We want a driverless counterbalanced forklift for our own warehouses, about 200 a year. It takes pallets from the floor, carries them between halls and stacks them. It has to lift 1500 kg, with the load's centre 500 mm from the fork face, to 3000 mm, and get there in 30 s fully loaded. Pallets are 1200 x 800 and 1200 x 1000, some with loose cartons on top. The 800 ones have pockets 227 mm wide on either side of a 145 mm middle block, and they can stand 40 mm off to either side. Our spare forks are ISO 2328 class 2A, so those must fit.

The halls are dry, 5 to 40 °C, with concrete floors and a few short 5% ramps. Doors are 2500 mm high and 1200 mm wide, and a parking bay is 2900 mm long. When it turns on the spot, the body has to stay within 1.6 m of the point it turns about. Truck and load together may weigh 5 t at most, because of one suspended floor. I'd like at least 4.5 km/h on the long runs. We move racks around a lot, so no wires or reflectors in the building. It should run 4 hours, then charge itself within 2.5 hours from our 24 V stations.

People walk in the same aisles, so it has to meet ISO 3691-4, and ISO 22915-2 for stability. Our own fitters look after these machines with a hoist and normal hand tools. Wheels, brakes, fuses and the battery must come out without stripping the truck, and wearing parts should be things we can order anywhere.

## Design

**What the load does to the truck**

1. **Tipping sets the mass.** The load's centre lies 685 mm ahead of the load axle, so it tips with 1500 × 9.81 × 0.685 = 10.1 kN·m. The first mass estimate is 2550 kg, but the pieces add up to nearer 2890 kg, with their centre 551 mm behind that axle. The margin is 2890 × 551 / (1500 × 685) = 1.55. Laden, the drive wheel keeps about 590 kg and each load wheel bears 1900 kg, or about 2000 kg with the load shifted 50 mm towards it, on tyres rated for 2250 kg. Empty, the drive wheel carries 1660 kg.

2. **Three wheels, 960 mm apart.** One driven, steered wheel stands under the cover and two load wheels flank the mast's foot. At 90° of steering the truck turns about the middle of the load axle, and its nose corner sweeps 1366 mm. A wheelbase 300 mm longer would need less ballast, but would sweep 1652 mm, over the limit.

3. **Ballast round the drive wheel.** Seventeen steel slabs, each 100 mm thick, weigh 1167 kg. Their centre is about 855 mm behind the load axle. In the battery's place the lever would be 450 mm and the ballast nearly twice as heavy. The upper slabs leave a bay 312 mm wide, open to the front, so a hand reaches the traction brake, fuses and contactor once the cover is off.

**Getting 3 m out of a 2.5 m doorway**

4. **Two-stage mast.** A single stage would stand over 3 m high, and a third stage would add weight and cost for height we don't need. The inner mast rises 1475 mm, and two leaf chains double that: 2950 + 50 = 3000 mm. Lowered, the mast is 1980 mm high.

5. **Two 45 mm lift cylinders outside the channels.** Payload alone asks 2 × 14.7 = 29.4 kN. With carriage, inner mast and friction we estimate 42 kN. The cylinders give about 43.5 kN (3181 mm² × 13.7 MPa) where the pressure sensor stops lifting. A 10.5 L/min pump moves them at 55 mm/s, so the forks rise at 110 mm/s.

6. **Carriage rollers 340 mm apart.** The payload hangs 885 mm ahead of the chains: 14.7 × 885 / 340 / 2 = 19 kN per roller, about 21 kN with the forks' own weight. The bought rollers have a static rating of 95 kN.

7. **Tilt and side shift.** The mast hangs on two greased trunnions and leans back 4°, which helps to keep loose cartons from sliding off forwards. The tilt ram works 775 mm below them and needs 14.7 × 908 / 775 = 17 kN for the payload; its 50 mm bore gives 31 kN. The ram is shut when the mast stands upright, because 1.9° of forward lean would carry the raised load's centre, 2575 mm above the trunnions, 85 mm further out. Once it is shut, its oil pressure no longer shows the load, so a pin at its foot measures the force itself. Pallets off line are met by a frame that slides ±50 mm on the carriage. Steering the whole truck sideways would need room to back off and a second approach.

**Driving, steering and stopping**

8. **The traction motor stands still.** It sits upright on the steering axis, so its cables never twist. A motor that turned with the wheel would flex three power leads at every corner. Spur and bevel pairs give 63/17 × 54/8 = 25:1, hence 8 × 25 × 0.93 = 186 N·m rated and 558 N·m peak. The laden ramp needs 4390 × 9.81 × 0.065 × 0.125 = 350 N·m, rolling drag included. That is short-time duty.

9. **Steering.** The 90 mm wide tyre scrubs on the spot with roughly 0.5 × 16.3 kN × 22.5 mm = 183 N·m. A 400 W servo, a 35:1 reducer and a 20:123 gear pair give 230 N·m. One crossed-roller slewing bearing, rated 135 kN static, carries the truck's front.

10. **Brakes on all three wheels.** Laden, the drive wheel presses down with only 5790 N. To hold the ramp alone it would need a friction of 2150 / 5790 = 0.37, which leaves little for stopping. The two 120 N·m load wheel brakes hold 2 × 120 / 0.105 = 2290 N, against 2150 N on the ramp. The drive wheel's brake adds 580 N even at a friction of 0.1.

**Seeing people, racks and pallets**

11. **Sensors.** Two safety scanners sit at the nose corners, their plane 180 mm up, below the top of the standard's lying 200 mm test piece. A contact edge runs round the bumper. A 3D lidar on the arch finds the way from the building itself. A camera, fork-tip sensors and heel switches find the pallet.

12. **Power and lines.** A 24 V, 300 Ah lithium iron phosphate battery charges through contacts on the left side. Signal cables rise inside the arch's box-section legs. Two hoses and one data cable reach the carriage over a third sheave.

**Making 200 a year**

- Chassis: S235 plate, with S355 for the mast posts, wheel cheeks, trunnion seats and tilt ram lugs, cut, drilled in jigs and welded. The load axles' holes are bored through the welded frame, because welding would pull them out of line.
- Mast and carriage: mainly structural steel channel, plate and bar, sawn or cut, drilled and welded.
- Cover and lid: 3 mm ABS, vacuum-formed with 2° and 3° of draft. The quantity doesn't justify injection moulds this large.
- Gearbox housing: grey iron, sand-cast round one core, then bored. Plate would need many oil-tight welds round its two crossing shafts.
- Shafts and spur gears: turned and hobbed.
- Bought: motors, reducer, bevel pair, bearings, bushes, cylinders, chains, forks, fork bars, brakes, battery, sensors and controllers.

**Assembly**

1. Weld and paint the chassis; fit load wheels, brakes and power panel.
2. Bolt in the rear ballast slab, then raise the finished drive unit into its well.
3. Fit tilt cylinder, side ballast and pump.
4. Build the mast separately, hang it in its posts with its bushes bonded into their seats, close the trunnion caps and pin the ram.
5. Hang the shifting frame; add forks and backrest.
6. Fit bumper, scanners and the wired arch, then battery and covers.

**Check against the brief**

- 1500 kg at 500 mm to 3000 mm: height met, 2950 + 50 = 3000 mm. Lifting force is not shown: 43.5 against 42 kN is a 4% margin on guessed friction, which must be measured before release. If it is higher, the lift's cut-out and relief pressures must be raised: at the pump's 160 bar the cylinders would give 51 kN.
- Full height in 30 s: met, 2950 / 110 = 27 s.
- Doors and bay: met for the truck, 2222 high, 1034 wide with the shifter centred, 2565 long. Not met for a 1200 × 1000 pallet taken by its long side, which is as wide as the door. It must be taken by its 1000 mm side, and then may weigh only about 1300 kg, as shown below. Must heavier ones go through?
- Turning within 1.6 m: met, 1366 mm.
- 5 t in all: met at about 4.4 t; to be weighed.
- 4.5 km/h: met cover first, at 5.4 km/h empty and about 5.0 km/h laden. Forks first it is held to 0.3 m/s, because the scanners are at the nose.
- 5% ramp: torque met for a short climb, 350 of 558 N·m peak. That is 1.9 times the rated torque, so the motor's heating must be worked out: how long are your ramps? Grip is to be tested. With the level wheel load the tyre needs friction of 2800 / 5790 = 0.48, so the load must face uphill, and laden climbs are made at 0.3 m/s.
- 4 hours' running: to be tested; 7.2 kWh allows 1.8 kW on average. Charging is met if the stations give 150 A: 300 Ah / 150 A = 2 h. Do they?
- Pallets and forks: fit met for the 800 pallets and class 2A forks. Forks set 544 mm over their outer edges clear the 800 pallet's outer blocks by 28 mm a side, and lock from 344 to 644 mm. For the 1200 × 1000 pallets we still need the pockets' sizes from you. The bars are ISO 2328 class 2A. Plain spare forks hang on them, but lack the seats for the sensors: their maker must machine these, or we must design clamp-on sensors. An evenly loaded pallet that lies 1200 mm deep on the forks has its centre at 600 mm, so it may weigh only 1500 × 685 / 785, about 1300 kg. Lift pressure shows only weight, so the measuring pin at the tilt ram's foot stops the lift when the payload's share passes 18 kN: 1500 kg gives 17.2 kN with its centre at 500 mm, but 14.7 × 1008 / 775 = 19.1 kN at 600 mm.
- 40 mm offset: met, 50 mm. The shifter stalls if pad friction passes about 0.33, so greasing matters.
- Loose cartons: partly met. The backrest stands on the shifting frame, level with the fork face, and reaches 1200 mm above the forks. On the carriage it would stand 115 mm behind the fork face, and would stop falling cartons but not support them. It must rise to the top of the tallest load, and cartons above 1200 mm have nothing behind them. How tall are your tallest loads?
- ISO 22915-2: to be tested, with a thin margin. With the load low and the mast tilted back we estimate tipping at 18.6% against 18% asked; with the load high, the mast upright and the load 5% over its rating, at about 5.7% against 4%. With 1.9° of forward lean the second would be only 4.2%: the upright stop keeps 1575 kg back by 85 mm, and 1575 × 0.085 = 134 kg·m, over the 8400 kg·m of load and truck times their heights, is 1.6%. Both figures include the backrest's weight but not the mast's sag, which must still be worked out, as must sideways stability, both stacking and travelling.
- ISO 3691-4: not met forks first, where nothing detects people: that side must get a safety scanner that sees past the load, its place to be worked out. It also needs an input module, since the safety controller's sockets are all taken. The rest is to be tested.
- Service: met for load wheels (changed with the mast in place), brakes, fuses and battery, which lifts straight up. The drive wheel is to be tested: its six screws are reached inside the well, with the truck raised. The complete drive unit leaves downwards and needs the truck raised about 640 mm. That is the price of ballast packed round it. Rated stands must hold the raised truck, never the hoist alone.
- Wearing parts: partly met. Bearings, seals, chains and the trunnions' composite bushes are standard, but the tyres are cast onto our own hubs, and all sliding pads are made to our drawings. The wheels must be resized for catalogue press-on tyres, and tyre load, torque and braking worked out again, because the brakes leave the load wheels' hubs little room to shrink and the gearbox leaves the drive tyre hardly any to grow. May the pads be sawn from stock bar?
- Halls and navigation: to be tested. The lidar needs no wires or reflectors, but moved racks may confuse it, and charging at 5 °C has to be tried. For 40 °C, the heat in motors, controllers and control box has yet to be calculated.

The model that follows doesn't have the fork-side scanner and the catalogue tyres yet. We won't release it before both are in and the backrest's height is agreed.

design.py (build123d, millimetres) builds the pieces and their assembly, and ends with product, the parts list, where each made piece names the folder of its shop programs. Its other words: bodies: what moves as one, the first standing still; joins: how the copies of a body hold; joints: a tree, each at 0 in the pose drawn; stops: copies that meet at the end of a range; loops: pins that close a linkage; couples: gears, screws, belts and cables; rolls: how it runs on the floor; cables: drawn only; order: each copy with the way it comes from, and how far; show: about six seconds of the product at work; along: threaded on before the wire is fixed; carries: the load of its use; yearly: how many are made in a year; spec: the ratings, loads, sizes and flows of such a product; drives: what moves each axis; tools: tool points with their payload; unit: two parts of one bought reducer or screw. Part 1 of 7:

FILE: design.py
"""Autonomous counterbalanced forklift, 1500 kg to 3 m. x across, y from the bumper's nose to the fork tips, z up from the floor."""
import functools
import math
from itertools import accumulate

from build123d import *


# ---- Patterns in which the sizes are written
def box(u0, u1, v0, v1, radius=None):
    """The corners of a rectangle."""
    return [(u, v, radius) if radius else (u, v) for u, v in ((u0, v0), (u1, v0), (u1, v1), (u0, v1))]


def centred(width, height, radius=None):
    return box(-width / 2, width / 2, -height / 2, height / 2, radius)


def both_halves(half):
    """The corners of a symmetric outline from those of its right half."""
    return half + [(-corner[0], *corner[1:]) for corner in half[::-1]]


def grid(us, vs):
    return [(u, v) for u in us for v in vs]


def polar(radius, angle, centre=(0, 0)):
    return centre[0] + radius * math.cos(math.radians(angle)), centre[1] + radius * math.sin(math.radians(angle))


def circle_of(diameter, count, start=0):
    return [polar(diameter / 2, start + 360 * k / count) for k in range(count)]


def around(centre, spots):
    return [(centre[0] + u, centre[1] + v) for u, v in spots]


# ---- The truck
LENGTH, HALF_WIDTH, HEIGHT = 2565, 517, 2222
PAYLOAD, LOAD_CENTRE = 1500, 500
SIDES = (1, -1)  # copy 1 of a pair is on the right, copy 2 on the left
UP, DOWN, FORE, AFT, RIGHT, LEFT = (0, 0, 1), (0, 0, -1), (0, -1, 0), (0, 1, 0), (1, 0, 0), (-1, 0, 0)  # the cover is fore, the forks aft

# ---- Standard screws, by thread diameter
PITCH = {3: 0.5, 4: 0.7, 5: 0.8, 6: 1, 8: 1.25, 10: 1.5, 12: 1.75, 16: 2, 20: 2.5}
CLEAR = {3: 3.4, 4: 4.5, 5: 5.5, 6: 6.6, 8: 9, 10: 11, 12: 13.5, 16: 17.5, 20: 22}
CAP_HEAD = {3: (5.5, 2.5), 4: (7, 3), 5: (8.5, 4), 6: (10, 5), 8: (13, 6), 10: (16, 8), 12: (18, 10), 16: (24, 14), 20: (30, 17)}  # ISO 4762: head, key
BUTTON_HEAD = {3: (5.7, 1.65, 2), 4: (7.6, 2.2, 2.5), 5: (9.5, 2.75, 3), 6: (10.5, 3.3, 4), 8: (14, 4.4, 5), 10: (17.5, 5.5, 6)}  # ISO 7380: head, height, key
HEXAGON = {10: (16, 6.4, 8.4), 12: (18, 7.5, 10.8), 16: (24, 10, 14.8), 20: (30, 12.5, 18)}  # ISO 4017 and 4032: flats, head, nut
PRESS, BOND, SLIP = 0.02, 0.04, 0.03  # on the diameter: bearing seats, the bond under a cast tyre, hubs that slide on
SUNK_HEAD = 2.24  # ISO 10642: head over thread diameter
PANEL_HOLE, PANEL_THREAD, PANEL_NUT = 22.3, 22, (28, 6)  # IEC 60947 22 mm devices

# ---- Chassis
BODY_HALF, SIDE_T, CORNER_R, NOSE_Y, SKIRT_END, SKIRT_TOP = 416, 10, 175, 148, 362, 298
INSIDE = BODY_HALF - SIDE_T
FLOOR_Z, FLOOR_T = 60, 20
FLOOR_TOP = FLOOR_Z + FLOOR_T
SIDE_TOP, SIDE_FRONT, SIDE_R, SEAM_Y, SIDE_BACK, LID_SLOPE = 1080, 396, 60, 462, 1000, 5.5
SIDE_OUTLINE = [(SKIRT_END, FLOOR_Z), (1072, FLOOR_Z), (1072, 330, 400), (SIDE_BACK, SIDE_TOP - (SIDE_BACK - SEAM_Y) * math.tan(math.radians(LID_SLOPE)), 30), (SEAM_Y, SIDE_TOP), (SIDE_FRONT, SIDE_TOP, SIDE_R), (SKIRT_END, SKIRT_TOP)]
COVER_HEEL_R, SIDE_TOE = 37, 20  # the cover's lower corners are round, and a toe of each side plate fills them
LIFTING_HOLE, LIFTING_D = (450, 1019), 36
HATCH, HATCH_SIZE, HATCH_WINDOW, HATCH_T = (718, 842), (90, 120), (56, 76), 2
HATCH_SCREWS = grid((-36, 36), (-50, 50))
CHARGER, CHARGER_SIZE = (880, 355), (250, 160, 34)  # on the left side plate
CHARGER_SCREWS, CHARGER_LEADS = grid((-80, 80), (0,)), grid((-40,), (-38, 38))
PENDANT_SOCKET, PENDANT_SCREWS = (760, 860), grid((-16, 16), (0,))
ISOLATOR, ISOLATOR_HOLE, ISOLATOR_DEPTH, ISOLATOR_SCREWS = (760, 700), 50, 60, grid((-27, 27), (-27, 27))  # on the left side plate
SKIRT_PATH = both_halves([(BODY_HALF - SIDE_T / 2, SKIRT_END), (BODY_HALF - SIDE_T / 2, NOSE_Y + SIDE_T / 2)])
SKIRT_SCREW, COVER_SCREW = (140, 264), (140, 355)
SKIRT_CABLE_Z, SKIRT_CABLE_ANGLE, CABLE_HOLE = 130, -56, 32
SKIRT_WINDOWS = [(20, 45, 134, 184), (50, 66, 250, 272)]  # in each rolled corner, a hand hole to the scanner's plug and a lashing slot: degrees from the side, heights
WELL_HALF, WELL_END = 178, 545  # the drive unit comes up through the floor
FRONT_WALL_Y, REAR_WALL_Y, WALL_T = 660, 975, 10  # bulkheads
FRONT_WALL_TOP, REAR_WALL_TOP = 1045, 1027
REAR_Y = REAR_WALL_Y + WALL_T
REAR_WINDOW, FLOOR_WINDOW = box(-250, 250, 300, 850, 40), box(90, 270, 720, 940, 20)  # behind and under the battery, where weight counts little
FRONT_WALL_HOLES, REAR_WALL_HOLES, WALL_HOLE_D, TUNNEL = grid((-120, 30, 150), (960,)), grid((352, -352), (978,)), 70, (65, 235)
DRIVE_WALL_X, DRIVE_WALL_T, SHELF_T = 190, 20, 20
BEAM_T, WHEEL_BOX_Y, WHEEL_BOX_T, WHEEL_BOX_Z = 25, 1160, 20, (70, 228)
BEAM_OUTLINE = [(SKIRT_END, WHEEL_BOX_Z[0]), (WHEEL_BOX_Y, WHEEL_BOX_Z[0]), (WHEEL_BOX_Y, 215), (SKIRT_END, 282, 25)]
AXLE_Y, LOAD_WHEEL_D, LOAD_WHEEL_W, LOAD_TREAD, AXLE_D = 1295, 210, 90, 15, 35
AXLE_Z = LOAD_WHEEL_D / 2
LOAD_BEARING, AXLE_WASHER = (35, 72, 17), (35.2, 45, 2)  # 6207; the washer is chosen at assembly to set the brake's gap
AXLE_HEAD, AXLE_PLATE, AXLE_DRAW = (45, 14), (60, 8), 2  # a screw draws the axle in, so that its head clamps both inner rings to the post; the head floats in the cheek
LOAD_BRAKE, LOAD_BRAKE_ROOM, LOAD_BRAKE_LEAD = (92, 152, 28), (88, 156, 42), (-61, 0)  # a ring in each load wheel's hub: inside, outside, depth
LOAD_BRAKE_SCREWS, LOAD_BRAKE_GAP = circle_of(122, 4, 45), 0.4
POST_T, POST_BACK, CHEEK_T, CHEEK_R = 30, 1140, 10, 80
POST_X = INSIDE - POST_T
CHEEK_X = INSIDE + 2 * AXLE_WASHER[2] + LOAD_WHEEL_W
WHEEL_X = (INSIDE + CHEEK_X) / 2
AXLE_END = WHEEL_X + LOAD_WHEEL_W / 2 + AXLE_HEAD[1]
WHEEL_BOX_BACK = WHEEL_BOX_Y + WHEEL_BOX_T
CHEEK_NOSE = [(AXLE_Y - 40, AXLE_Z - CHEEK_R, 60), (AXLE_Y + CHEEK_R, AXLE_Z - CHEEK_R, CHEEK_R - 2), (AXLE_Y + CHEEK_R, 150, 70), (AXLE_Y, WHEEL_BOX_Z[1])]
CHEEK_OUTLINE = [(WHEEL_BOX_BACK, WHEEL_BOX_Z[0]), *CHEEK_NOSE, (WHEEL_BOX_BACK, WHEEL_BOX_Z[1])]
TILT_Y, TILT_Z, SEAT_HALF, SEAT_H, CAP_H, CAP_SCREWS = 1072, 925, 68, 60, 50, (-50, 50)
TRUNNION_BUSH, TRUNNION_WASHER = (50, 55, POST_T), (52, 78, 2)  # catalogue sizes: bore, outside, length
GREASE_GROOVE, GREASE_WAY = (5, 1), 3.5  # from a nipple in each trunnion's end to a groove round its journal: width, depth
POST_OUTLINE = [(REAR_Y, FLOOR_Z), (1200, FLOOR_Z), *CHEEK_NOSE, (POST_BACK, WHEEL_BOX_Z[1], 30), (POST_BACK, TILT_Z - SEAT_H), (REAR_Y, TILT_Z - SEAT_H)]
RATING_PLATE, RATING_SIZE, RATING_SCREWS = (1082, 805), (104, 90, 1), grid((-44, 44), (0,))
WHEEL_ROOF_END, JACK_BLOCK = AXLE_Y - 4, (70, 100, 92)
HUB_CAP, BORING_HOLES = (100, 5), around((AXLE_Y, AXLE_Z), grid((-36, 36), (0,)))  # two holes behind the cap hold the cheek for line boring
PAD_SPOTS, PAD = grid((300, -300), (275,)), (70, 45, 26, 20)  # anti-tip pads: diameter, height, counterbore and its depth
PAD_WASHER = (13, 24, 2.5)  # ISO 7089
# Ballast, all of it round the drive wheel. Between the two stacks a bay 312 wide stays open from the front to motor, brake, drive plate bolts, fuses and contactor
FRONT_SLAB_T, FRONT_SLABS, LOW_SLABS, MIDDLE_SLABS, ROD_SPOTS = 100, 8, 4, 2, grid((290, -290), (310, 590))
SLAB_IN, SLAB_OUT, SLAB_END, BAY_HALF, TONGUE_END = 204, 401, 640, 156, 500  # over the shelf, the slabs reach in as far as the bay
SLAB_BACK = [(SLAB_OUT, SLAB_END, 10), (SLAB_IN, SLAB_END, 10)]
FRONT_SLAB = [(SLAB_IN, 183, 10), (SLAB_OUT, 183, 170), *SLAB_BACK]
MIDDLE_SLAB, UPPER_SLAB = ([(BAY_HALF, nose, 10), (SLAB_OUT, nose, corner), *SLAB_BACK, (SLAB_IN, TONGUE_END, 10), (BAY_HALF, TONGUE_END, 10)] for nose, corner in ((196, 165), (238, 150)))
WELL_SLAB, WELL_SLAB_BOLTS = box(-170, 170, 90, 376, 10), grid((-120, 120), (140, 326))  # under the shelf, behind the drive unit
BATTERY_BEARER, BATTERY_BOLTS = (30, 150), grid((305, -305), (760, 930))
BRACKET_T, BRACKET_W = 10, 36  # holds the cover to the skirt

# ---- Bumper and scanners
DECK_Z, DECK_T, DECK_END, DECK_R, DECK_GAP = 96, 6, 1040, 80, 2
DECK_TOP, DECK_HOLE_D = DECK_Z + DECK_T, 12.5
EDGE_T, EDGE_H, RAIL_T, RIM_T, RIM_H = 15, 30, 5, 4, 25
DECK_HALF, DECK_NOSE = HALF_WIDTH - EDGE_T - RAIL_T, EDGE_T + RAIL_T
DECK_OUTLINE = [(DECK_HALF, DECK_NOSE, DECK_R), (DECK_HALF, DECK_END), (BODY_HALF + BEAM_T + DECK_GAP, DECK_END), (BODY_HALF + BEAM_T + DECK_GAP, SKIRT_END - 8), (BODY_HALF + DECK_GAP, SKIRT_END - 8), (BODY_HALF + DECK_GAP, NOSE_Y - DECK_GAP, CORNER_R + DECK_GAP)]
LUG, LUG_HOLES = (40, 50, 15), grid((24,), (-13, 13))  # under the deck
LUG_SPOTS = [(190, NOSE_Y, -90), (-190, NOSE_Y, -90), (BODY_HALF + BEAM_T, 420, 0), (-BODY_HALF - BEAM_T, 420, 180), (BODY_HALF + BEAM_T, 990, 0), (-BODY_HALF - BEAM_T, 990, 180)]
RAIL_SCREWS_X, RAIL_SCREWS_Y = (-300, 0, 300), (250, 900)
SCANNER_X, SCANNER_Y, SCANNER_BASE, SCANNER_WINDOW, SCANNER_H = 428, 93, (80, 50), 46, 120  # the scan plane is 180 up, and so meets the lying 200 test piece of ISO 3691-4
GUARD_SHIM = (6.2, 12, 1)  # chosen under each of a guard's four screws to level the scan plane
GUARD_Z = DECK_TOP + GUARD_SHIM[2]
GUARD_T, GUARD_W, GUARD_H, FENCE_T, FENCE_H = 4, 106, 130, 3, 45
GUARD_BACK = SCANNER_BASE[0] / 2 + 16
GUARD_SCREWS, SCANNER_SCREWS = grid((-64, 64), (-2, 34)), grid((-28, 28), (-28, 28))
GUARD_END, ROOF_SCREWS = GUARD_BACK + 28, grid((-30, 30), (GUARD_BACK + 18,))
GUARD_PATH = [(-GUARD_W / 2, GUARD_T / 2), (GUARD_BACK + GUARD_T / 2, GUARD_T / 2), (GUARD_BACK + GUARD_T / 2, GUARD_H - GUARD_T / 2), (GUARD_END, GUARD_H - GUARD_T / 2)]
FENCE_PATH = both_halves([(GUARD_W / 2 - 3, 46), (GUARD_W / 2 - 3, -22), (24, 3 - GUARD_W / 2)])

# ---- Red covers
COVER_WALL, COVER_DRAFT, COVER_TOP, COVER_EDGE_R = 3, 2, 1135, 48
COVER_KNEE, COVER_LEAN, COVER_SHOULDER_Y = 420, 128, 390  # upright to the knee, then it leans back so far
PANEL_HALF, PANEL_BLEND, PANEL_DEPTH, PANEL_Z = 216, 40, 9, ((440, 530), (1070, 900))  # the sunk panel fades in below and out above
COVER_FOOT, COVER_SLEEVE, LID_SLEEVE, SLEEVE_PLAY = SKIRT_TOP + 1, (8.4, 10), (6.4, 9, COVER_WALL + 0.25, 16, 1), 1.5  # the sleeves take the screws' force
COVER_WASHER = (8.4, 16, 1.6)  # ISO 7089
COVER_TRIM = [(100, COVER_FOOT), (SKIRT_END - 1, COVER_FOOT, COVER_HEEL_R), (SIDE_FRONT - 1, SIDE_TOP + 1, SIDE_R + 1), (SEAM_Y, SIDE_TOP + 1), (SEAM_Y, 1200), (100, 1200)]
LID_HALF = BODY_HALF - 1.5  # it lifts out between the gantry's legs
LID_LENGTH, LID_H, LID_APEX, LID_ARC, LID_EDGE_R, LID_SCREWS_X = 529, 60, 228, 2900, 42, (280, -280)
LID_BRACKET, LID_BRACKET_SCREWS = (50, 6), grid((-13, 13), (FRONT_WALL_TOP - 12,))  # width and thickness
STAY_X, STAY_Y, STAY_KNEE_Z = 335, 425, 1068  # two stays of the same section hold the cover's top

# ---- Drive and steering unit, about the steering axis
DRIVE_Y, WHEEL_D, WHEEL_W, WHEEL_TREAD = 335, 250, 90, 15
WHEEL_Z = WHEEL_D / 2
MODULE, BACKLASH, GEAR_W = 2, 0.15, 20
MOTOR_TEETH, SPUR_TEETH, BEVEL_RATIO = 17, 63, 54 / 8
RING_TEETH, PINION_TEETH, REDUCER_RATIO, PINION_ANGLES = 123, 20, 35, (67, 113)  # steering pinion, encoder pinion
SPUR_X, PINION_REACH = MODULE * (MOTOR_TEETH + SPUR_TEETH) / 2, MODULE * (RING_TEETH + PINION_TEETH) / 2
KEY_PLAY = 0.3
KEYS = {16: (5, 2), 19: (6, 2.5), 25: (8, 3)}  # DIN 6885 by shaft: width, height over the shaft
WHEEL_BEARING, BEVEL_BEARING = (35, 72, 18.25, 17, 15), (25, 52, 16.25, 15, 13)  # 30207 and 30205: bore, outside, total, cone, cup
PINION_BEARING, PINION_ADDENDUM = (28, 52, 16, 16, 12), 3.1  # 320/28 X: its cone passes over the bevel pinion's teeth, 26.1 across
WHEEL_SEAT, BEVEL_SEAT = WHEEL_BEARING[1] - PRESS, BEVEL_BEARING[1] - PRESS
INPUT_BEARING, INPUT_SEAL, WHEEL_SEAL = (40, 68, 15), (40, 62, 7), (50, 72, 8)
HUB_WEB, HUB_RIM_D, HUB_PILOT, FLANGE_D, FLANGE_T = (-36, -22), 190, 50, 120, 14
HUB_SCREWS = circle_of(90, 6)
SNOUT_X, SNOUT_D, CONE_X, INNER_CUP_X, CHAMBER_X, CASE_END, CASE_D, CHAMBER_D = -5, 100, 6, 46, 66, 124, 184, 142
CASE_BACK, CASE_DRAFT = 47, 1.5
CROWN_X, CROWN_D, CROWN_TEETH_D, CROWN_HUB_D, SHAFT_END = 106, 135, 90, 52, 105
SPLINE, SPLINE_NECK = (1, 32), (29, 70, 81)  # module and teeth; the hob's run-out: diameter, from, to
CONE_SPACER = (35.2, 45, INNER_CUP_X + WHEEL_BEARING[2] - CONE_X - 2 * WHEEL_BEARING[3])  # faced at assembly to set the wheel bearings
END_WASHER = (CLEAR[12], 50, 6)
CASE_COVER_T, CASE_COVER_SCREWS, GASKET_T, GASKET_SQUEEZE = 10, circle_of(164, 6), 1, 0.2
OIL_PLUGS, PLUG_RING = [(0, -56)], (10.2, 16, 1.5)  # the drain
OIL_LEVEL, FILLER, OILWAYS, OILWAY_D = 280, (137, 0), grid((88,), (-40, 40)), 11  # the oil stands at the middle of the spur pair; two ways join its room to the sump
SEAT_LEAD = 1  # chamfer at the mouth of a bearing seat
HEAD_Z, SPUR_FLOOR, HEAD_TOP, HEAD_R, SPUR_CASE_R, SPUR_ROOM_R, INPUT_ROOM_R = 256, 266, 294, 95, 86, 68, 24
COLUMN = [(190, 82, 33, 56), (HEAD_Z + 5, 86, 38, 76)]  # sections: z, centre x, half sizes in x and y
LOWER_CUP_Z, BEVEL_NECK_D, BEVEL_HEAD_Z, SPUR_Z, SPUR_HUB_D = 205, 34, (170, 192), 270, 40
UPPER_CONE_Z = SPUR_Z + GEAR_W + 3
BEVEL_SHIM = (42, 51.8, 0.5)  # chosen at assembly: the lower one sets the bevel pinion's height, the upper one its bearings
CROWN_SHIM = (35.2, 45, 0.5)  # chosen at assembly to set the bevel pair's backlash
CASE_LID_T, LID_PILOT, LID_PILOT_DEPTH, LID_BORE, LID_CUP_DEPTH = 25, 80, 4, 60, UPPER_CONE_Z + BEVEL_BEARING[2] + BEVEL_SHIM[2] - HEAD_TOP
BEVEL_NECK_ROOM = (40, 15)
CASE_LID_SCREWS = [*circle_of(164, 6)[2:5], *[polar(77, angle, (SPUR_X, 0)) for angle in (40, -40, 110, -110)]]
CASE_DOWELS = [polar(77, angle, (SPUR_X, 0)) for angle in (75, -75)]
DOWEL_SLOT, LID_SLOT_DEPTH = (10, 8 + SLIP), 16  # of each pair of dowels, the first stands in a round hole and the second in a slot
RING_Z = HEAD_TOP + CASE_LID_T
SLEW, SLEW_RACE = (115, 240, 28), 178
SLEW_INNER_SCREWS, SLEW_OUTER_SCREWS, SLEW_DOWELS = circle_of(139, 6, 30), circle_of(217, 6, 30), circle_of(217, 2)
SLEW_Z, RING_LAND_D = RING_Z + GEAR_W + 4, 164
DRIVE_PLATE_Z, DRIVE_PLATE_T, DRIVE_PLATE = SLEW_Z + SLEW[2], 15, box(-155, 155, -165, 205, 8)
SHELF_Z = DRIVE_PLATE_Z + DRIVE_PLATE_T
DRIVE_PLATE_SCREWS = [spot for spot in grid((-137.5, 0, 137.5), (-147, 20, 190)) if spot != (0, 20)]
SHELF_WINDOW = box(-119, 119, -122, 175, 15)
MOTOR_FLANGE, MOTOR_PILOT, MOTOR_D, MOTOR_LENGTH, MOTOR_SHAFT, ROTOR_D = (130, 14), 110, 124, 230, 19, 70
MOTOR_SCREWS, BRAKE_SCREWS, ENCODER_SCREWS = circle_of(145, 4, 45), circle_of(108, 3, 90), circle_of(52, 2)
BRAKE, BRAKE_DISC, MOTOR_ENCODER = (128, 50), (90, 9), (64, 22)
MOTOR_PINION_TOP, MOTOR_PINION_BORE, MOTOR_PINION_NECK, MOTOR_KEYWAY, MOTOR_PINION_COLLAR = SHELF_Z - 8, 46, 28, 26, (46, 4)
MOTOR_PINION_TEETH, MOTOR_PINION_SEAT, RING_W = (SPUR_Z - 2, SPUR_Z + GEAR_W + 2), RING_Z - 10, GEAR_W + 2
MOTOR_PINION_SHOULDER = RING_Z - LID_PILOT_DEPTH + INPUT_BEARING[2]
REDUCER_FLANGE, REDUCER_PILOT, REDUCER_D, REDUCER_H, REDUCER_SHAFT, REDUCER_SCREWS = (84, 8), 50, 56, 95, 16, circle_of(72, 4, 45)
SERVO_FLANGE, SERVO_H, SERVO_SCREWS, ANGLE_ENCODER_H = (60, 8), 120, circle_of(70, 4, 45), 60
PINION_Z, PINION_HUB, PINION_SCREW_Z = RING_Z + 2, (32, 30), 25
REDUCER_NOSE = (44, SHELF_Z - PINION_Z - PINION_HUB[1] - 1)  # it carries the output bearings down past the slewing ring, to the pinion's hub

# ---- Mast; heights are those with the forks lowered
STROKE, RAISED = 1475, 150  # of the lift cylinders; the forks go twice as far
CHANNEL = (140, 50, 15)
OUTER_X, INNER_X, OUTER_Y, INNER_Y = 305, 252, 1210, 1205  # backs and middles of the channels
MAST_Z, OUTER_TOP, INNER_TOP, RAIL_TOP = 80, 1920, 1930, 1980  # the inner channels run on through the head, so that the carriage's rollers can stand far apart
UNDER_TRAVEL, OVER_TRAVEL = 8, 20  # of the carriage to its own stops, beyond the cylinders' stroke
OUTER_FRONT, INNER_FRONT = OUTER_Y - CHANNEL[0] / 2, INNER_Y - CHANNEL[0] / 2
TIE_T, TIE_FRONT, TIE_BAR, TIE_Z = 30, 1020, 45, (200, 910, 1650)
TIE_OUTLINE = [(OUTER_X, TIE_FRONT), (OUTER_X, OUTER_FRONT), (258, OUTER_FRONT), (258, 1111), (246, 1111), (246, TIE_FRONT + TIE_BAR, 15)]
FOOT_T, FOOT_BACK = 25, OUTER_Y + 30  # it ends before the load brakes' screws, so that they come out with the mast upright
FOOT_OUTLINE = [(364, TIE_FRONT, 30), (364, FOOT_BACK, 20), (OUTER_X - CHANNEL[2], FOOT_BACK), (OUTER_X - CHANNEL[2], OUTER_FRONT + CHANNEL[2]), (204, OUTER_FRONT + CHANNEL[2]), (204, 1075, 20)]  # open under the lower rollers
TRUNNION_LUG, TRUNNION_LUG_T, TRUNNION_COLLAR = [(TIE_FRONT, 870, 20), (1175, 840), (1175, 1010), (TIE_FRONT, 980, 20)], 30, 70
GUSSET, GUSSET_T = [(1045, TIE_Z[2]), (1170, TIE_Z[2] + 24), (1170, OUTER_TOP), (1045, OUTER_TOP, 20)], 10
ROLLER, ROLLER_RACE, ROLLER_GAP, STUB_COLLAR = (45, 109.5, 33), 72, 1, 60  # combined mast roller: bore, outside, width
STUB_HOLE, STUB_BEVEL = 40, 9  # each stub's spigot passes through its plate; the bevel is filled with weld from the far side and ground flush, and the collar stays free
FOOT_ROLLER_Z, TOP_ROLLER_Z, CARRIAGE_ROLLERS_Z = 110, 1870, (135, 475)  # at rated load a mast roller bears 3.5 kN with the forks down and 21 kN at full height, a carriage roller 21 kN
MAST_RAIL, MAST_RAIL_BEVEL, MAST_RAIL_Z, RAIL_PLAY = (35, 20), 6, 340, 0.25  # the top rollers run on the outer flange of a J profile, here a flat that is welded through to each inner channel
MAST_PAD, MAST_PAD_SCREWS = (100, 30, 10), grid((-38, 38), (0,))  # opposite each top roller, for the mast tilted back and empty
MAST_PAD_X, MAST_PAD_Z = INNER_X + MAST_RAIL[0] - MAST_PAD[1] / 2, OUTER_TOP - MAST_PAD[0] / 2 - 2
MAST_RAIL_Y = OUTER_FRONT + CHANNEL[2] + MAST_PAD[2] + RAIL_PLAY + MAST_RAIL[1] / 2
TOP_ROLLER_Y = MAST_RAIL_Y + MAST_RAIL[1] / 2 + RAIL_PLAY + ROLLER[1] / 2
FLANGE_END = 1690  # the outer channels' aft flanges end here: the top rollers stand in the gap, and the foot rollers come in through it
TOP_BEVEL = 9  # what lies above is a short piece of channel, butt-welded on beyond the foot rollers' track, since the mill can't take the whole
ROLLER_SHIM = (45.2, 55, 0.5)  # chosen at assembly to set the rollers' side play
LIFT_X, LIFT_TUBE, LIFT_BORE, LIFT_ROD, LIFT_TOP, LIFT_BASE, LIFT_PISTON, LIFT_SPIGOT = 335, 55, 45, 32, 1915, 300, 40, 24.5
CLAMP_Z, CLAMP_W, CLAMP_T, CLAMP_SCREWS = 1652, 30, 3, (-52, 52)
PIPE, PIPE_D, PIPE_START, PIPE_END, UNION = (380, 1243, 1050), 10, TILT_Y + 65, LIFT_BASE + 24, (19, 32)  # the lift pipes' upper bend, and the union at each end of them: flats, length
CLAMP_R = (LIFT_TUBE + CLAMP_T) / 2
CLAMP_PATH = [(CLAMP_T / 2, -66), (CLAMP_T / 2, -CLAMP_R), (LIFT_X - OUTER_X + CLAMP_R, -CLAMP_R, 12), (LIFT_X - OUTER_X + CLAMP_R, CLAMP_R, 12), (CLAMP_T / 2, CLAMP_R), (CLAMP_T / 2, 66)]
HEAD_T, BAND_T, BAND_H, BAND_HALF, BAND_FRONT, BAND_BACK, BAND_R = 25, 8, 100, 372, 1033, 1245, 30
HEAD_OUTLINE = [(BAND_HALF, BAND_FRONT, BAND_R), (BAND_HALF, BAND_BACK), (INNER_X + 10, INNER_Y + CHANNEL[0] / 2), (INNER_X, INNER_Y + CHANNEL[0] / 2), (INNER_X, INNER_FRONT)]
SHEAVE_X, SHEAVE_Y, SHEAVE_Z, SHEAVE, SHEAVE_BUSH = (220, -220, 80), 1095, 1800, (116, 30, 84, 24), (35, 39, 30)  # two for chains, one for hoses; rim, width, groove, its width
CHAIN_D = 16
CHAIN_R = (SHEAVE[2] + CHAIN_D) / 2
HOOP_BAR, HOOP_R, HOOP_BEND, HOOP_DROP = (40, 4), 63, 55, 10  # a keeper stands 3 over each sheave's rim, so that a slack chain or hose stays in its groove
HOOP_PATH = both_halves([(HOOP_R, -HOOP_DROP), (HOOP_R, HOOP_R)])
HOSE_CLAMP, HOSE_CLAMP_SLOT, HOSE_CLAMP_SCREWS = (24, -65, 17, 25), (9, 25, 4), grid((0,), (-57, -41))  # on the top tie, about the hoses: width, from, to, height
HOSE_CLAMP_SPOT = (SHEAVE_X[2] + SHEAVE[2] / 2 + 4.5, SHEAVE_Y)
HANGER_T, HANGER_W = 20, 2 * (INNER_X - SHEAVE_X[0])  # flush with the inner channels, and so clear of the outer ones
FOOT_TIE, FOOT_TIE_SCREWS = (62, 15), grid((220, -220), (MAST_Z + 15, MAST_Z + 42))  # under the rollers' track
ANCHOR_LENGTH, TAKE_UP, ANCHOR_FORK, JAM_NUT = (110, 100), (25, 30), (28, 34), (24, 8)  # studs on the mast and on the carriage; together they take up 3% of the chain's length
RAM_Y, RAM_Z, RAM_PIN, RAM_EYE, RAM_LUG_T = 1008, 150, 25, (50, 30), 20  # tilt cylinder
RAM, RAM_CLOSED, RAM_OUT = (60, 50, 30, 54), 311, 0  # tube, bore, rod, stroke; pin to pin; shut with the mast upright
RAM_BASE_Y = RAM_Y - RAM_CLOSED - RAM_OUT
RAM_FOOT_LUG = [(FRONT_WALL_Y + WALL_T, FLOOR_TOP), (RAM_BASE_Y + 60, FLOOR_TOP), (RAM_BASE_Y + 31, RAM_Z - 40), (RAM_BASE_Y + 31, RAM_Z + 38, 20), (FRONT_WALL_Y + WALL_T, RAM_Z + 38)]
RAM_MAST_LUG = [(TIE_FRONT, MAST_Z), (TIE_FRONT + TIE_BAR, MAST_Z), (TIE_FRONT + TIE_BAR, TIE_Z[0]), (TIE_FRONT, TIE_Z[0]), (RAM_Y - 34, RAM_Z + 22, 20), (RAM_Y - 34, RAM_Z - 22, 20)]
RAM_CLIP, SHEAVE_CLIP = (23.9, 32, 1.2), (33, 43, 1.5)  # DIN 471: groove, outside, thickness
RAM_BUSH = (RAM_PIN, 28, RAM_EYE[1])  # a composite bush in each eye, which runs dry
LOAD_PIN, PIN_KEEPER, PIN_KEEPER_SCREWS = (14, 28), (8.7, 28.7, 60, 5), grid((19,), (-20, 20))  # the measuring pin's head and plug; its keeper: from, to, length, thickness
WIRE_ENCODER, WIRE_ENCODER_SCREWS, WIRE_OUTLET = (-60, TIE_FRONT + TIE_BAR / 2), grid((-48, 48), (0,)), (0, 52, 87)  # on the lowest tie; the inclinometer has the same place on the middle one
MAST_SWITCH, MAST_SWITCH_SPOT, MAST_SWITCH_SCREWS = (66, 30), (-218, 1088), grid((-54, -34), (-33,))  # on the middle tie: length and side, its face
VANE, VANE_GAP, LOW_LIFT = (60, 6), 6, 225  # the switch sees a vane on the inner mast over so much of the stroke, until the forks are 500 up

# ---- Carriage, side shifter and forks
CHEEK_IN, CARRIAGE_T, CHEEK_FRONT, CARRIAGE_TOP = 175, 25, 1150, 500
BAR_H, BAR_T, UPPER_BAR_H, UPPER_BAR_Y, LOWER_BAR_Y, LOWER_BAR_Z, LOWER_BAR_TOP, LOWER_BAR_HALF = 100, 40, 150, 1335, 1360, 104, 184, 275
UPPER_BAR_Z, UPPER_BAR_BACK = CARRIAGE_TOP - UPPER_BAR_H, UPPER_BAR_Y + BAR_T
CORNER_RELIEF = [(4, 0), (4, -4), (-4, -4), (-4, 4), (0, 4)]  # in a torch-cut inside corner, for the sharp edge of what lies in it
CARRIAGE_OUTLINE = [(CHEEK_FRONT, 90, 15), (1290, 90), (LOWER_BAR_Y, LOWER_BAR_Z), (LOWER_BAR_Y, LOWER_BAR_TOP), (1350, 215), (1350, UPPER_BAR_Z),
                    *around((UPPER_BAR_Y, UPPER_BAR_Z), CORNER_RELIEF), (UPPER_BAR_Y, 450), (1288, 450, 10), (1270, 515, 15), (CHEEK_FRONT, 515, 15)]
ARM_Z, ARM_T = MAST_Z + FOOT_TIE[0] + UNDER_TRAVEL, 25
ARM_OUTLINE = [(145, 1072, 10), (CHEEK_IN + CARRIAGE_T, 1072, 10), (CHEEK_IN + CARRIAGE_T, CHEEK_FRONT), *around((CHEEK_IN, CHEEK_FRONT), CORNER_RELIEF), (CHEEK_IN, 1230), (145, 1230, 10)]
HANGER_FOOT = ARM_Z + ARM_T + STROKE + OVER_TRAVEL  # the sheave hangers are the carriage's top stop
LIGHT_BAR, HOSE_BAR_Z, WIRE_ARM_Y = (30, 10), 211, (1085, 1345)  # one flat holds the hoses, one the height encoder's wire
UPPER_BAR_HALF = 410
FORK_LENGTH, FORK_W, FORK_T, FORK_TOP, FORK_X, FORK_HEEL_R = 1085, 134, 40, 50, 205, 15
FORK_TAPER, FORK_TIP, FORK_TIP_R = 500, 16, 30
FORK_FACE = LENGTH - FORK_LENGTH
FORK_BACK = FORK_FACE - FORK_T
FORK_BARS_Z, TOP_BAR_T, LOW_BAR_T, LOW_BAR_HALF = (86, 493), 40, 30, 352  # ISO 2328 class 2A; fully shifted, the low bar still passes between the load wheels
LIP, LIP_H, LIP_ANGLE, LIP_R, NOTCH_W = 16, 13, 20, 3, 16  # ISO 2328 class 2
LIP_ROOT = LIP + LIP_H * math.tan(math.radians(LIP_ANGLE))
NOTCHES_X = [side * (FORK_X + 50 * k) for side in SIDES for k in (-2, -1, 0, 1)]  # the forks lock at 344 to 644 over their outer edges
HOOK_W, HOOK_REACH, HOOK_H, HOOK_PLAY, HOOK_NOTCH, LATCH_Y, LATCH_THREAD = 50, 38, (32, 20), 1, (28, 30), -FORK_T - 11, 20
FORK_SHANK = FORK_BARS_Z[1] + HOOK_H[0] - FORK_TOP
END_PLATE_T = 20
FRAME_HALF = HALF_WIDTH - END_PLATE_T
END_FORE, END_AFT = UPPER_BAR_BACK + 3, FORK_FACE - 2  # cut back, so that a pallet reaches the fork heels first
END_PLATE = [(FORK_BACK - 2, 25, 6), (END_AFT, 25, 6), (END_AFT, 410), (1462, 440), (1462, 505, 6), (END_FORE, 505, 6), (END_FORE, 250), (FORK_BACK - 2, 160)]  # relieved below to pass the load wheels
FRAME_FOOT, FRAME_FOOT_T = [(326, 25, 6), (FRAME_HALF, 25), (FRAME_HALF, 110), (366, 110, 15), (366, FORK_BARS_Z[0] + BAR_H, 6), (326, FORK_BARS_Z[0] + BAR_H)], 20  # also the forks' end stop
# The shifting frame hangs on the upper bar by two hooks with greased bronze pads, and leans on acetal pads 354 lower: 71 kN on all pads at rated load
SHIFT, SLIDE_X, SLIDE_PAD, SLIDE_PAD_SCREWS, GREASE_HOLE, SLIDE_WALL = 50, FORK_X, (80, 40, 10), grid((-25, 25), (0,)), 4.5, 28
SLIDE_PAD_Z = CARRIAGE_TOP - SLIDE_PAD[1] / 2 - 2
SLIDE_FORE, SLIDE_TOP, TOP_BAR_Y = UPPER_BAR_Y - SLIDE_PAD[2], CARRIAGE_TOP + SLIDE_PAD[2], FORK_BACK - TOP_BAR_T
SLIDE_HOOK = [(TOP_BAR_Y, FORK_BARS_Z[1] - BAR_H), (TOP_BAR_Y, SLIDE_TOP + SLIDE_WALL, 10), (SLIDE_FORE - SLIDE_WALL, SLIDE_TOP + SLIDE_WALL, 15), (SLIDE_FORE - SLIDE_WALL, 456), (SLIDE_FORE, 456),
              (SLIDE_FORE, SLIDE_TOP, 8), (UPPER_BAR_BACK + 3, SLIDE_TOP, 3), (UPPER_BAR_BACK + 3, FORK_BARS_Z[1] - BAR_H)]
WEAR_PAD, WEAR_PAD_Z, WEAR_PAD_SCREWS = (120, 40, 10), 124, grid((-40, 40), (0,))
PAD_SINK, PAD_SLEEVE = (11, 6.8), (6.2, 8, 3.5)  # the screws bear on steel sleeves, their heads 3 under an acetal pad's face, which may wear so far
KEEPER, KEEPER_SCREWS = (90, 50, 10, 100), grid((-38, 38), (-15,))  # angle: legs, wall, length; it reaches over the lower carriage bar and under the barrel's lug
SHIFTER, SHIFTER_EYE, SHIFTER_PIN, SHIFTER_X, SHIFTER_Z, SHIFTER_LUG, UPRIGHT = (60, 50, 25, 2 * SHIFT), (58, 21), 25, (-60, 250), 268, (50, 25, 100), (50, 30)
SHIFTER_BALL, SHIFTER_PIN_HEAD, SHIFTER_WASHER = (38, 30, 25), (32, 5), (CLEAR[10], 32, 4)  # ISO 12240-1 series W in both eyes, so that the cylinder follows the frame: ball, collar, width
SHIFTER_Y = TOP_BAR_Y - SHIFTER_BALL[2] / 2
SHIFT_SENSOR, SHIFT_SENSOR_X, SHIFT_SENSOR_SCREWS, SHIFT_OUTLET = (56, 40, 36), 362, grid((-35, 35), (0,)), (-52, 20)  # under the upper bar
BACKREST_BAR, BACKREST_TOP, BACKREST_FOOT, BACKREST_RAIL, BACKREST_R, SLAT_X, BACKREST_SCREWS = (35, 12), 1250, 235, 615, 35, range(-350, 351, 140), (260, 390)
BACKREST_Y = FORK_FACE - BACKREST_BAR[0] / 2  # level with the fork face, on the shifting frame's end plates; the camera looks out under its rail
HEEL_SWITCH, HEEL_SWITCH_Z, HEEL_SWITCH_SCREWS, HEEL_PLATE = (34, 90, 28), 85, grid((0,), (-36, 36)), 156  # on each shank's inner flank; its plate stands 5 proud and reaches down to the pallet's deck
TIP_SENSOR, TIP_SENSOR_Y, TIP_SENSOR_SCREWS, TIP_SKIN = (28, 44, 9), 1036, grid((0,), (-4, 12)), 5  # sunk in a pocket under the tip
LEAD_GROOVE, LEAD_EXIT = (5, 6), (TIP_SENSOR_Y - 16, -10)  # its lead is potted in a groove on the flank's neutral line
LEAD_PATH = [(-FORK_T / 2, HEEL_SWITCH_Z - HEEL_SWITCH[1] / 2), (-FORK_T / 2, -FORK_T / 2, FORK_HEEL_R + (FORK_T - LEAD_GROOVE[0]) / 2), (FORK_TAPER, -FORK_T / 2), LEAD_EXIT]
SENSOR_HUB, SENSOR_HUB_SCREWS = (150, 50, 30), grid((-65, 65), (0,))
CAMERA, CAMERA_SCREWS = (110, 40, 45), grid((-68, 68), (0,))

# ---- Gantry and control box
GANTRY_Y, GANTRY_BOX = 640, (160, 40, 4, 6)  # box section: depth, thickness, wall, corner
LEG_X, UPPER_X = BODY_HALF + GANTRY_BOX[1] / 2, 380
GANTRY_PATH = [(LEG_X, 920), (LEG_X, 1450), (UPPER_X, 1510), (UPPER_X, 1975), (245, 2130), (-245, 2130), (-UPPER_X, 1975)]
GANTRY_FRONT, GANTRY_BACK, GANTRY_TOP = GANTRY_Y - GANTRY_BOX[0] / 2, GANTRY_Y + GANTRY_BOX[0] / 2, GANTRY_PATH[4][1] + GANTRY_BOX[1] / 2
LEG_SCREWS, LEG_CABLES, KEY_HOLE = grid((-50, 50), (942, 1035)), grid((-20, 20), (985,)), 22  # under the leg covers
LEG_WASHER = (10.5, 20, 2)  # ISO 7089
LEG_COVER_T, LEG_COVER_W, LOWER_COVER, UPPER_COVER = 1.5, 148, (922, 1448), (1522, 1705)
LOWER_COVER_SCREWS, UPPER_COVER_SCREWS = grid((-64, 64), (965, 1422)), grid((-64, 64), (1545, 1662))
STOP_BUTTON, VENT_Z, VENT, VENT_SCREWS = (-48, 1738), 1818, (110, 110, 9), grid((-48, 48), (-48, 48))
VENT_HOLES, VENT_HOLE_D, LEG_EXIT, LAMP_HOLE_D = grid((-20, 20), (VENT_Z - 20, VENT_Z + 20)), 25, (0, 1610), 11
LAMP_X, LAMP_FOOT_Z, LAMP_SCREWS, LAMP_D, LAMP_Z, LAMP_TIER = 440, 1905, grid((-20, 20), (-17, 17)), 50, 2010, 48
LAMP_TIE = (4, 3 * LAMP_TIER + 10)  # the centre screw that holds the tiers
BOX_HALF, BOX_FACE_Y, BOX_FLAT, BOX_WING_Y, BOX_Z, BOX_T, BOX_BACK_T = 396, 513, 245, 538, (1515, 1938), 2, 5
BOX_PATH = both_halves([(BOX_HALF - BOX_T / 2, GANTRY_FRONT), (BOX_HALF - BOX_T / 2, BOX_WING_Y + BOX_T / 2), (BOX_FLAT, BOX_FACE_Y + BOX_T / 2)])
BOX_INSIDE = UPPER_X - GANTRY_BOX[1] / 2
BOX_PLAN = [(BOX_FLAT, BOX_FACE_Y + 3), (BOX_HALF - 5, BOX_WING_Y + 3), (BOX_HALF - 5, GANTRY_FRONT), (BOX_INSIDE, GANTRY_FRONT), (BOX_INSIDE, GANTRY_BACK - 6)]
BOX_BACK_Y, BOX_FLOOR_Z, BOX_ROOF_Z = GANTRY_BACK - 6 - BOX_BACK_T, BOX_Z[0] + 5, BOX_Z[1] - 3
BOX_BLOCK, BOX_BLOCKS_Z = (20, 14, 30), (1570, 1880)
SCREEN, SCREEN_Z, SCREEN_CUTOUT, SCREEN_SCREWS = (255, 200, 6), 1728, (227, 172), grid((-120, 120), (-92, 92))
BUTTON_X, BUTTONS_Z = 187, (1804, 1723, 1642)
BEACON, BEACON_SIZE = (157, 620), (50, 82)
RADIO, RADIO_SIZE, RADIO_SCREWS = (-105, 650), (290, 100, 30), grid((-120, 120), (0,))
ROOF_HOLE, ROOF_HOLE_D = (70, 590), 18
SADDLE_T, SADDLE_OUTLINE = 6, [(34, 2040, 40), (92, 2072, 40), (112, GANTRY_TOP - GANTRY_BOX[1]), (112, GANTRY_TOP - 6)]
LIDAR, LIDAR_Z, LIDAR_W, LIDAR_SCREWS, LIDAR_BRACKET_SCREWS = (88, 86), 2058, 100, circle_of(60, 3, 90), grid((-30, 30), (18, 42))
LIDAR_BACK, LIDAR_H = LIDAR[0] / 2 + 6, LIDAR[1] + 2 * GUARD_T + 8
LIDAR_PATH = [(-LIDAR_W / 2, GUARD_T / 2), (LIDAR_BACK + GUARD_T / 2, GUARD_T / 2), (LIDAR_BACK + GUARD_T / 2, LIDAR_H - GUARD_T / 2), (-LIDAR_W / 2, LIDAR_H - GUARD_T / 2)]
LIDAR_Y = GANTRY_FRONT - SADDLE_T - GUARD_T - LIDAR_BACK
HOOD_T, HOOD_H, ANTENNA_D = 3, 36, 64
HOOD_PATH = both_halves([(90, GANTRY_TOP + 0.96), (62, GANTRY_TOP + HOOD_H - HOOD_T / 2)])

# ---- Electrics and hydraulics, all. A unit: centre x and z, width, height, depth
POWER_PLATE, POWER_PLATE_T, POWER_PLATE_SCREWS = box(-198, 198, 524, 878, 8), 8, grid((-185, 185), (560, 840))
POWER_Y = FRONT_WALL_Y - POWER_PLATE_T
POWER_UNITS = {"Traction controller": (-98, 622, 155, 180, 70), "Pump controller": (98, 622, 155, 180, 70), "Steering controller": (-108, 797, 120, 150, 50),
               "Contactor": (-15, 800, 56, 110, 70), "Main fuse": (61, 800, 86, 130, 40), "Logic converter": (139, 800, 60, 140, 45)}  # what is changed in service lies above the traction motor
BOX_UNITS = {"Navigation computer": (-190, 1790, 230, 170, 75), "Safety controller": (60, 1800, 170, 150, 100), "Network switch": (220, 1800, 90, 150, 60), "Terminal rail": (-150, 1590, 260, 70, 45)}
UNIT_FLANGE = 5
BOARD, BOARD_SIZE, BOARD_SCREWS, STANDOFF_H = (150, 1610), (140, 90, 1.6), grid((-64, 64), (-39, 39)), 10
BOARD_CORNER_R, BOARD_HOLE, PLUG_H = 3, 3.2, 7
BOARD_PLUGS = [(-40, -34), (-8, -34), (-44, 34), (-14, 34), (14, 34), (20, -34), (42, -34), (42, 34)]  # supply, CAN, two stack lights, beacon, three buttons
BATTERY, BATTERY_Y, BATTERY_FOOT_T = (560, 240, 640), 845, 10  # 24 V 300 Ah; it lifts straight out between gantry and mast
BATTERY_Z = FLOOR_TOP + BATTERY_BEARER[1]
TRAY_T, TRAY_OUTLINE = 6, [(390, 278, 130), (390, 618, 10), (205, 618, 10), (205, 512, 20)]
PUMP_Y, MANIFOLD, PUMP_MOTOR, PUMP_SCREWS = 420, (100, 170, 170), (130, 230), grid((0,), (-45, 45))
TANK, TANK_Y, TANK_R, TANK_FILLER = (330, 200, 175), 12, 20, (220, 75)  # 10.4 L inside; of its 8.6 L of oil the cylinders draw 4.8, and 60 mm stay over the suction pipe
TANK_FOOT, TANK_FOOT_X = (30, 256, 7), 235
TANK_SCREWS = around((TANK_FOOT_X, TANK_Y), grid((0,), (-114, 114)))
PUMP_FLANGE_T, PUMP_FLANGE_SCREWS = 8, around((0, MANIFOLD[2] / 2), grid((-70, 70), (-70, 70)))
PUMP_X, PORTS = 0, grid((-32, 0, 32), (60, 92))  # G3/8: two each for lift, tilt and side shift
PRESSURE_PORT, PRESSURE_THREAD = (0, 135), (12, 12, 1.5)  # in the lift line, beyond its seat valve: diameter, length, pitch
HORN = (-130, 322)


# ---- Features that many pieces share. Each works on the piece that is being built.
def outline(corners):
    """A face from corners (u, v), or (u, v, radius) where the corner is round."""
    with BuildSketch(mode=Mode.PRIVATE) as sketch:
        Polygon(*[corner[:2] for corner in corners], align=None)
        for u, v, radius in (corner for corner in corners if len(corner) == 3):
            fillet(sketch.vertices().sort_by_distance((u, v, 0))[0], radius)
    return sketch.sketch


def at_x(x):
    return Plane.YZ.offset(x)


def at_y(y):
    """The plane of x and z at y; it faces fore."""
    return Plane.XZ.offset(-y)


def at_z(z):
    return Plane.XY.offset(z)


def slab(plane, corners, thickness, mode=Mode.ADD):
    """An outline extruded along the plane's normal, or against it if the thickness is negative."""
    extrude(outline(corners).moved(plane.location), amount=abs(thickness), dir=plane.z_dir * math.copysign(1, thickness), mode=mode)


def plate(plane, corners, thickness):
    """An outline extruded equally to both sides of its plane."""
    slab(plane.offset(-thickness / 2), corners, thickness)

def bosses(plane, spots, diameter, height, mode=Mode.ADD):
    """Cylinders that stand on the plane, or hang under it if the height is negative."""
    foot = plane.offset(min(height, 0))
    add([Solid.make_cylinder(diameter / 2, abs(height), Plane(foot.from_local_coords(spot), foot.x_dir, foot.z_dir)) for spot in spots], mode=mode)


def boss(plane, diameter, height, mode=Mode.ADD):
    bosses(plane, [(0, 0)], diameter, height, mode)


def holes(plane, spots, diameter, depth):
    """Holes sunk into the face that lies in the plane; a negative depth sinks them along its normal."""
    bosses(plane, spots, diameter, -depth, Mode.SUBTRACT)


def turned(profile, plane=Plane.XY, mode=Mode.ADD):
    """Corners (radius, height) revolved about the plane's normal."""
    revolve(outline(profile).moved(plane.location * Plane.XZ.location), Axis(plane.origin, plane.z_dir), mode=mode)


def shaped_holes(plane, spots, profile, way):
    for spot in spots:
        turned(profile, Plane(plane.from_local_coords(spot), plane.x_dir, plane.z_dir * math.copysign(1, way)), Mode.SUBTRACT)


def tapped(plane, spots, thread, depth):
    """Blind threads, with three pitches of core hole and the drill's point under them."""
    core, full = (thread - PITCH[thread]) / 2, abs(depth)
    floor = full + 3 * PITCH[thread]
    shaped_holes(plane, spots, [(0, 0), (thread / 2, 0), (thread / 2, -full), (core, -full), (core, -floor), (0, -floor - 0.6 * core)], depth)


def countersunk(plane, spots, thread, depth):
    mouth, bore = SUNK_HEAD * thread / 2 + 0.1, CLEAR[thread] / 2
    shaped_holes(plane, spots, [(0, 0), (mouth, 0), (bore, bore - mouth), (bore, -abs(depth)), (0, -abs(depth))], depth)


def steps(start, stages, lead=0.5):
    """One side of a turned profile from stages (diameter, height at which it ends); both ends have a lead-in, inward if lead is positive."""
    corners = []
    for diameter, end in stages:
        corners += [(diameter / 2, start), (diameter / 2, end)]
        start = end
    (r0, h0), (r1, h1) = corners[0], corners[-1]
    return [(r0 - lead, h0), (r0, h0 + abs(lead)), *corners[1:-1], (r1, h1 - abs(lead)), (r1 - lead, h1)] if lead else corners


def lead_in(plane, diameter):
    """Chamfers the mouth of a seat that is sunk into the plane."""
    turned([(0, 0), (diameter / 2 + SEAT_LEAD, 0), (diameter / 2, -SEAT_LEAD), (0, -SEAT_LEAD)], plane, Mode.SUBTRACT)


def shaft(start, stages, plane=Plane.XY, lead=0.5):
    turned([(0, start), *steps(start, stages, lead), (0, stages[-1][1])], plane)


def bore(start, stages, plane=Plane.XY, lead=0.5):
    turned([(0, start), *steps(start, stages, -lead), (0, stages[-1][1])], plane, Mode.SUBTRACT)


def strip(plane, path, thickness, radius, width):
    """Sheet or flat bar bent along a centre line; radius is the inside one, unless a corner names its own."""
    corners = [Vector(corner[:2]) for corner in path]
    ways = [(b - a).normalized() for a, b in zip(corners, corners[1:])]
    normals = [Vector(-way.Y, way.X) for way in ways]
    faces = []
    for side in SIDES:
        face = [tuple(corners[0] + normals[0] * side * thickness / 2)[:2]]
        for k in range(1, len(path) - 1):
            shift = (normals[k - 1] + normals[k]) / (1 + normals[k - 1].dot(normals[k])) * side * thickness / 2
            outside = ways[k - 1].cross(ways[k]).Z * side < 0
            face.append((*tuple(corners[k] + shift)[:2], (path[k][2] if len(path[k]) == 3 else radius) + thickness * outside))
        faces.append([*face, tuple(corners[-1] + normals[-1] * side * thickness / 2)[:2]])
    slab(plane, faces[0] + faces[1][::-1], width)


def teeth(plane, module, count, width, mode=Mode.ADD):
    """Involute teeth, 20 degrees, with one tooth on the plane's x axis; or their room in a splined hub."""
    pitch, angle, hub = module * count / 2, math.radians(20), mode == Mode.SUBTRACT
    base, root, tip = pitch * math.cos(angle), pitch - (1.25 - 0.35 * hub) * module, pitch + (1 + 0.2 * hub) * module

    def half(radius):
        roll = math.acos(min(base / radius, 1))
        return math.degrees((math.pi * module / 2 - BACKLASH * (not hub)) / (2 * pitch) + math.tan(angle) - angle - math.tan(roll) + roll)

    low, edges = max(base, root), []
    for middle in (360 * k / count for k in range(count)):
        for side in SIDES:
            edges.append(Edge.make_three_point_arc(*[polar(r, middle + side * half(r)) for r in (low, (low + tip) / 2, tip)]))
            if base > root:
                edges.append(Edge.make_line(polar(root, middle + side * half(low)), polar(low, middle + side * half(low))))
        edges.append(Edge.make_three_point_arc(*[polar(tip, middle + side * half(tip)) for side in (-1, 0, 1)]))
        edges.append(Edge.make_three_point_arc(*[polar(root, middle + turn) for turn in (half(low), 180 / count, 360 / count - half(low))]))
    extrude(Face(Wire(edges)).moved(plane.location), amount=width, dir=plane.z_dir, mode=mode)


def key(plane, diameter, length, mode=Mode.ADD):
    """A DIN 6885 key on a bought shaft, or its way in a hub, on the plane's x axis."""
    (width, proud), way = KEYS[diameter], mode == Mode.SUBTRACT
    width -= SLIP * (not way)
    slab(plane, box(0, diameter / 2 + proud + KEY_PLAY * way, -width / 2, width / 2), length, mode)


def facing(point, direction):
    """The place of a screw or round part whose own z points that way."""
    return Plane(point, z_dir=direction).location


def on(plane, spots, way=1):
    """Places on a face; way -1 if the face looks against the plane's normal."""
    return [Plane(plane.from_local_coords(spot), plane.x_dir, plane.z_dir * way).location for spot in spots]


def pair(x, y=0, z=0):
    return [Pos(side * x, y, z) for side in SIDES]


def turned_pair(x, y=0, z=0):
    """A right-hand place and the same piece turned half round on the left."""
    return [Pos(x, y, z), Pos(-x, y, z) * Rot(0, 0, 180)]


def outward(x, spots):
    """Places (y, z) on both sides of the truck, looking out."""
    return [place for side in SIDES for place in on(at_x(side * x), spots, side)]


def within(frames, places):
    return [frame * place for frame in frames for place in places]


def behind(places, wall):
    """Places on the far side of a wall or flange, looking the other way."""
    return within(places, [Pos(0, 0, -wall) * Rot(180, 0, 0)])


# ---- Standard parts
@functools.cache
def make_screw(standard, thread, length):
    with BuildPart() as screw:
        shaft(-length, [(thread, 0)], lead=0.1 * thread * (standard == "ISO4026"))
        top, socket = 0, thread / 2
        if standard == "ISO4762":
            (head, socket), top = CAP_HEAD[thread], thread
            turned([(0, 0), (head / 2, 0), (head / 2, 0.9 * top), (head / 2 - 0.1 * top, top), (0, top)])
        elif standard == "ISO7380":
            head, top, socket = BUTTON_HEAD[thread]
            turned([(0, 0), (head / 2, 0), (head / 2, 0.15 * top), (0.43 * head, 0.55 * top), (0.25 * head, top), (0, top)])
        elif standard == "ISO10642":
            head, socket = SUNK_HEAD * thread, BUTTON_HEAD[thread][2]
            turned([(0, 0), (head / 2, 0), (0, -head / 2)])
        if standard == "ISO4017":
            slab(Plane.XY, circle_of(HEXAGON[thread][0] / math.cos(math.pi / 6), 6), HEXAGON[thread][1])
        elif standard != "ROD":
            slab(at_z(top), circle_of(socket / math.cos(math.pi / 6), 6), -0.45 * thread, Mode.SUBTRACT)
    return screw.part


def make_nut(thread, flats=None, height=None):
    with BuildPart() as nut:
        slab(Plane.XY, circle_of((flats or HEXAGON[thread][0]) / math.cos(math.pi / 6), 6), height or HEXAGON[thread][2])
        boss(Plane.XY, thread, height or HEXAGON[thread][2], Mode.SUBTRACT)
    return nut.part


def make_ring(inside, outside, width):
    """A washer, spacer, plain bush or tube."""
    with BuildPart() as ring:
        turned(box(inside / 2, outside / 2, 0, width))
    return ring.part


def make_dowel(diameter, length):
    with BuildPart() as dowel:
        shaft(0, [(diameter, length)])
    return dowel.part


def make_circlip(groove, outside, thickness):
    with BuildPart() as clip:
        turned(box(groove / 2, outside / 2, 0, thickness))
        slab(Plane.XY, box(0, outside, -2, 2), thickness, Mode.SUBTRACT)
    return clip.part
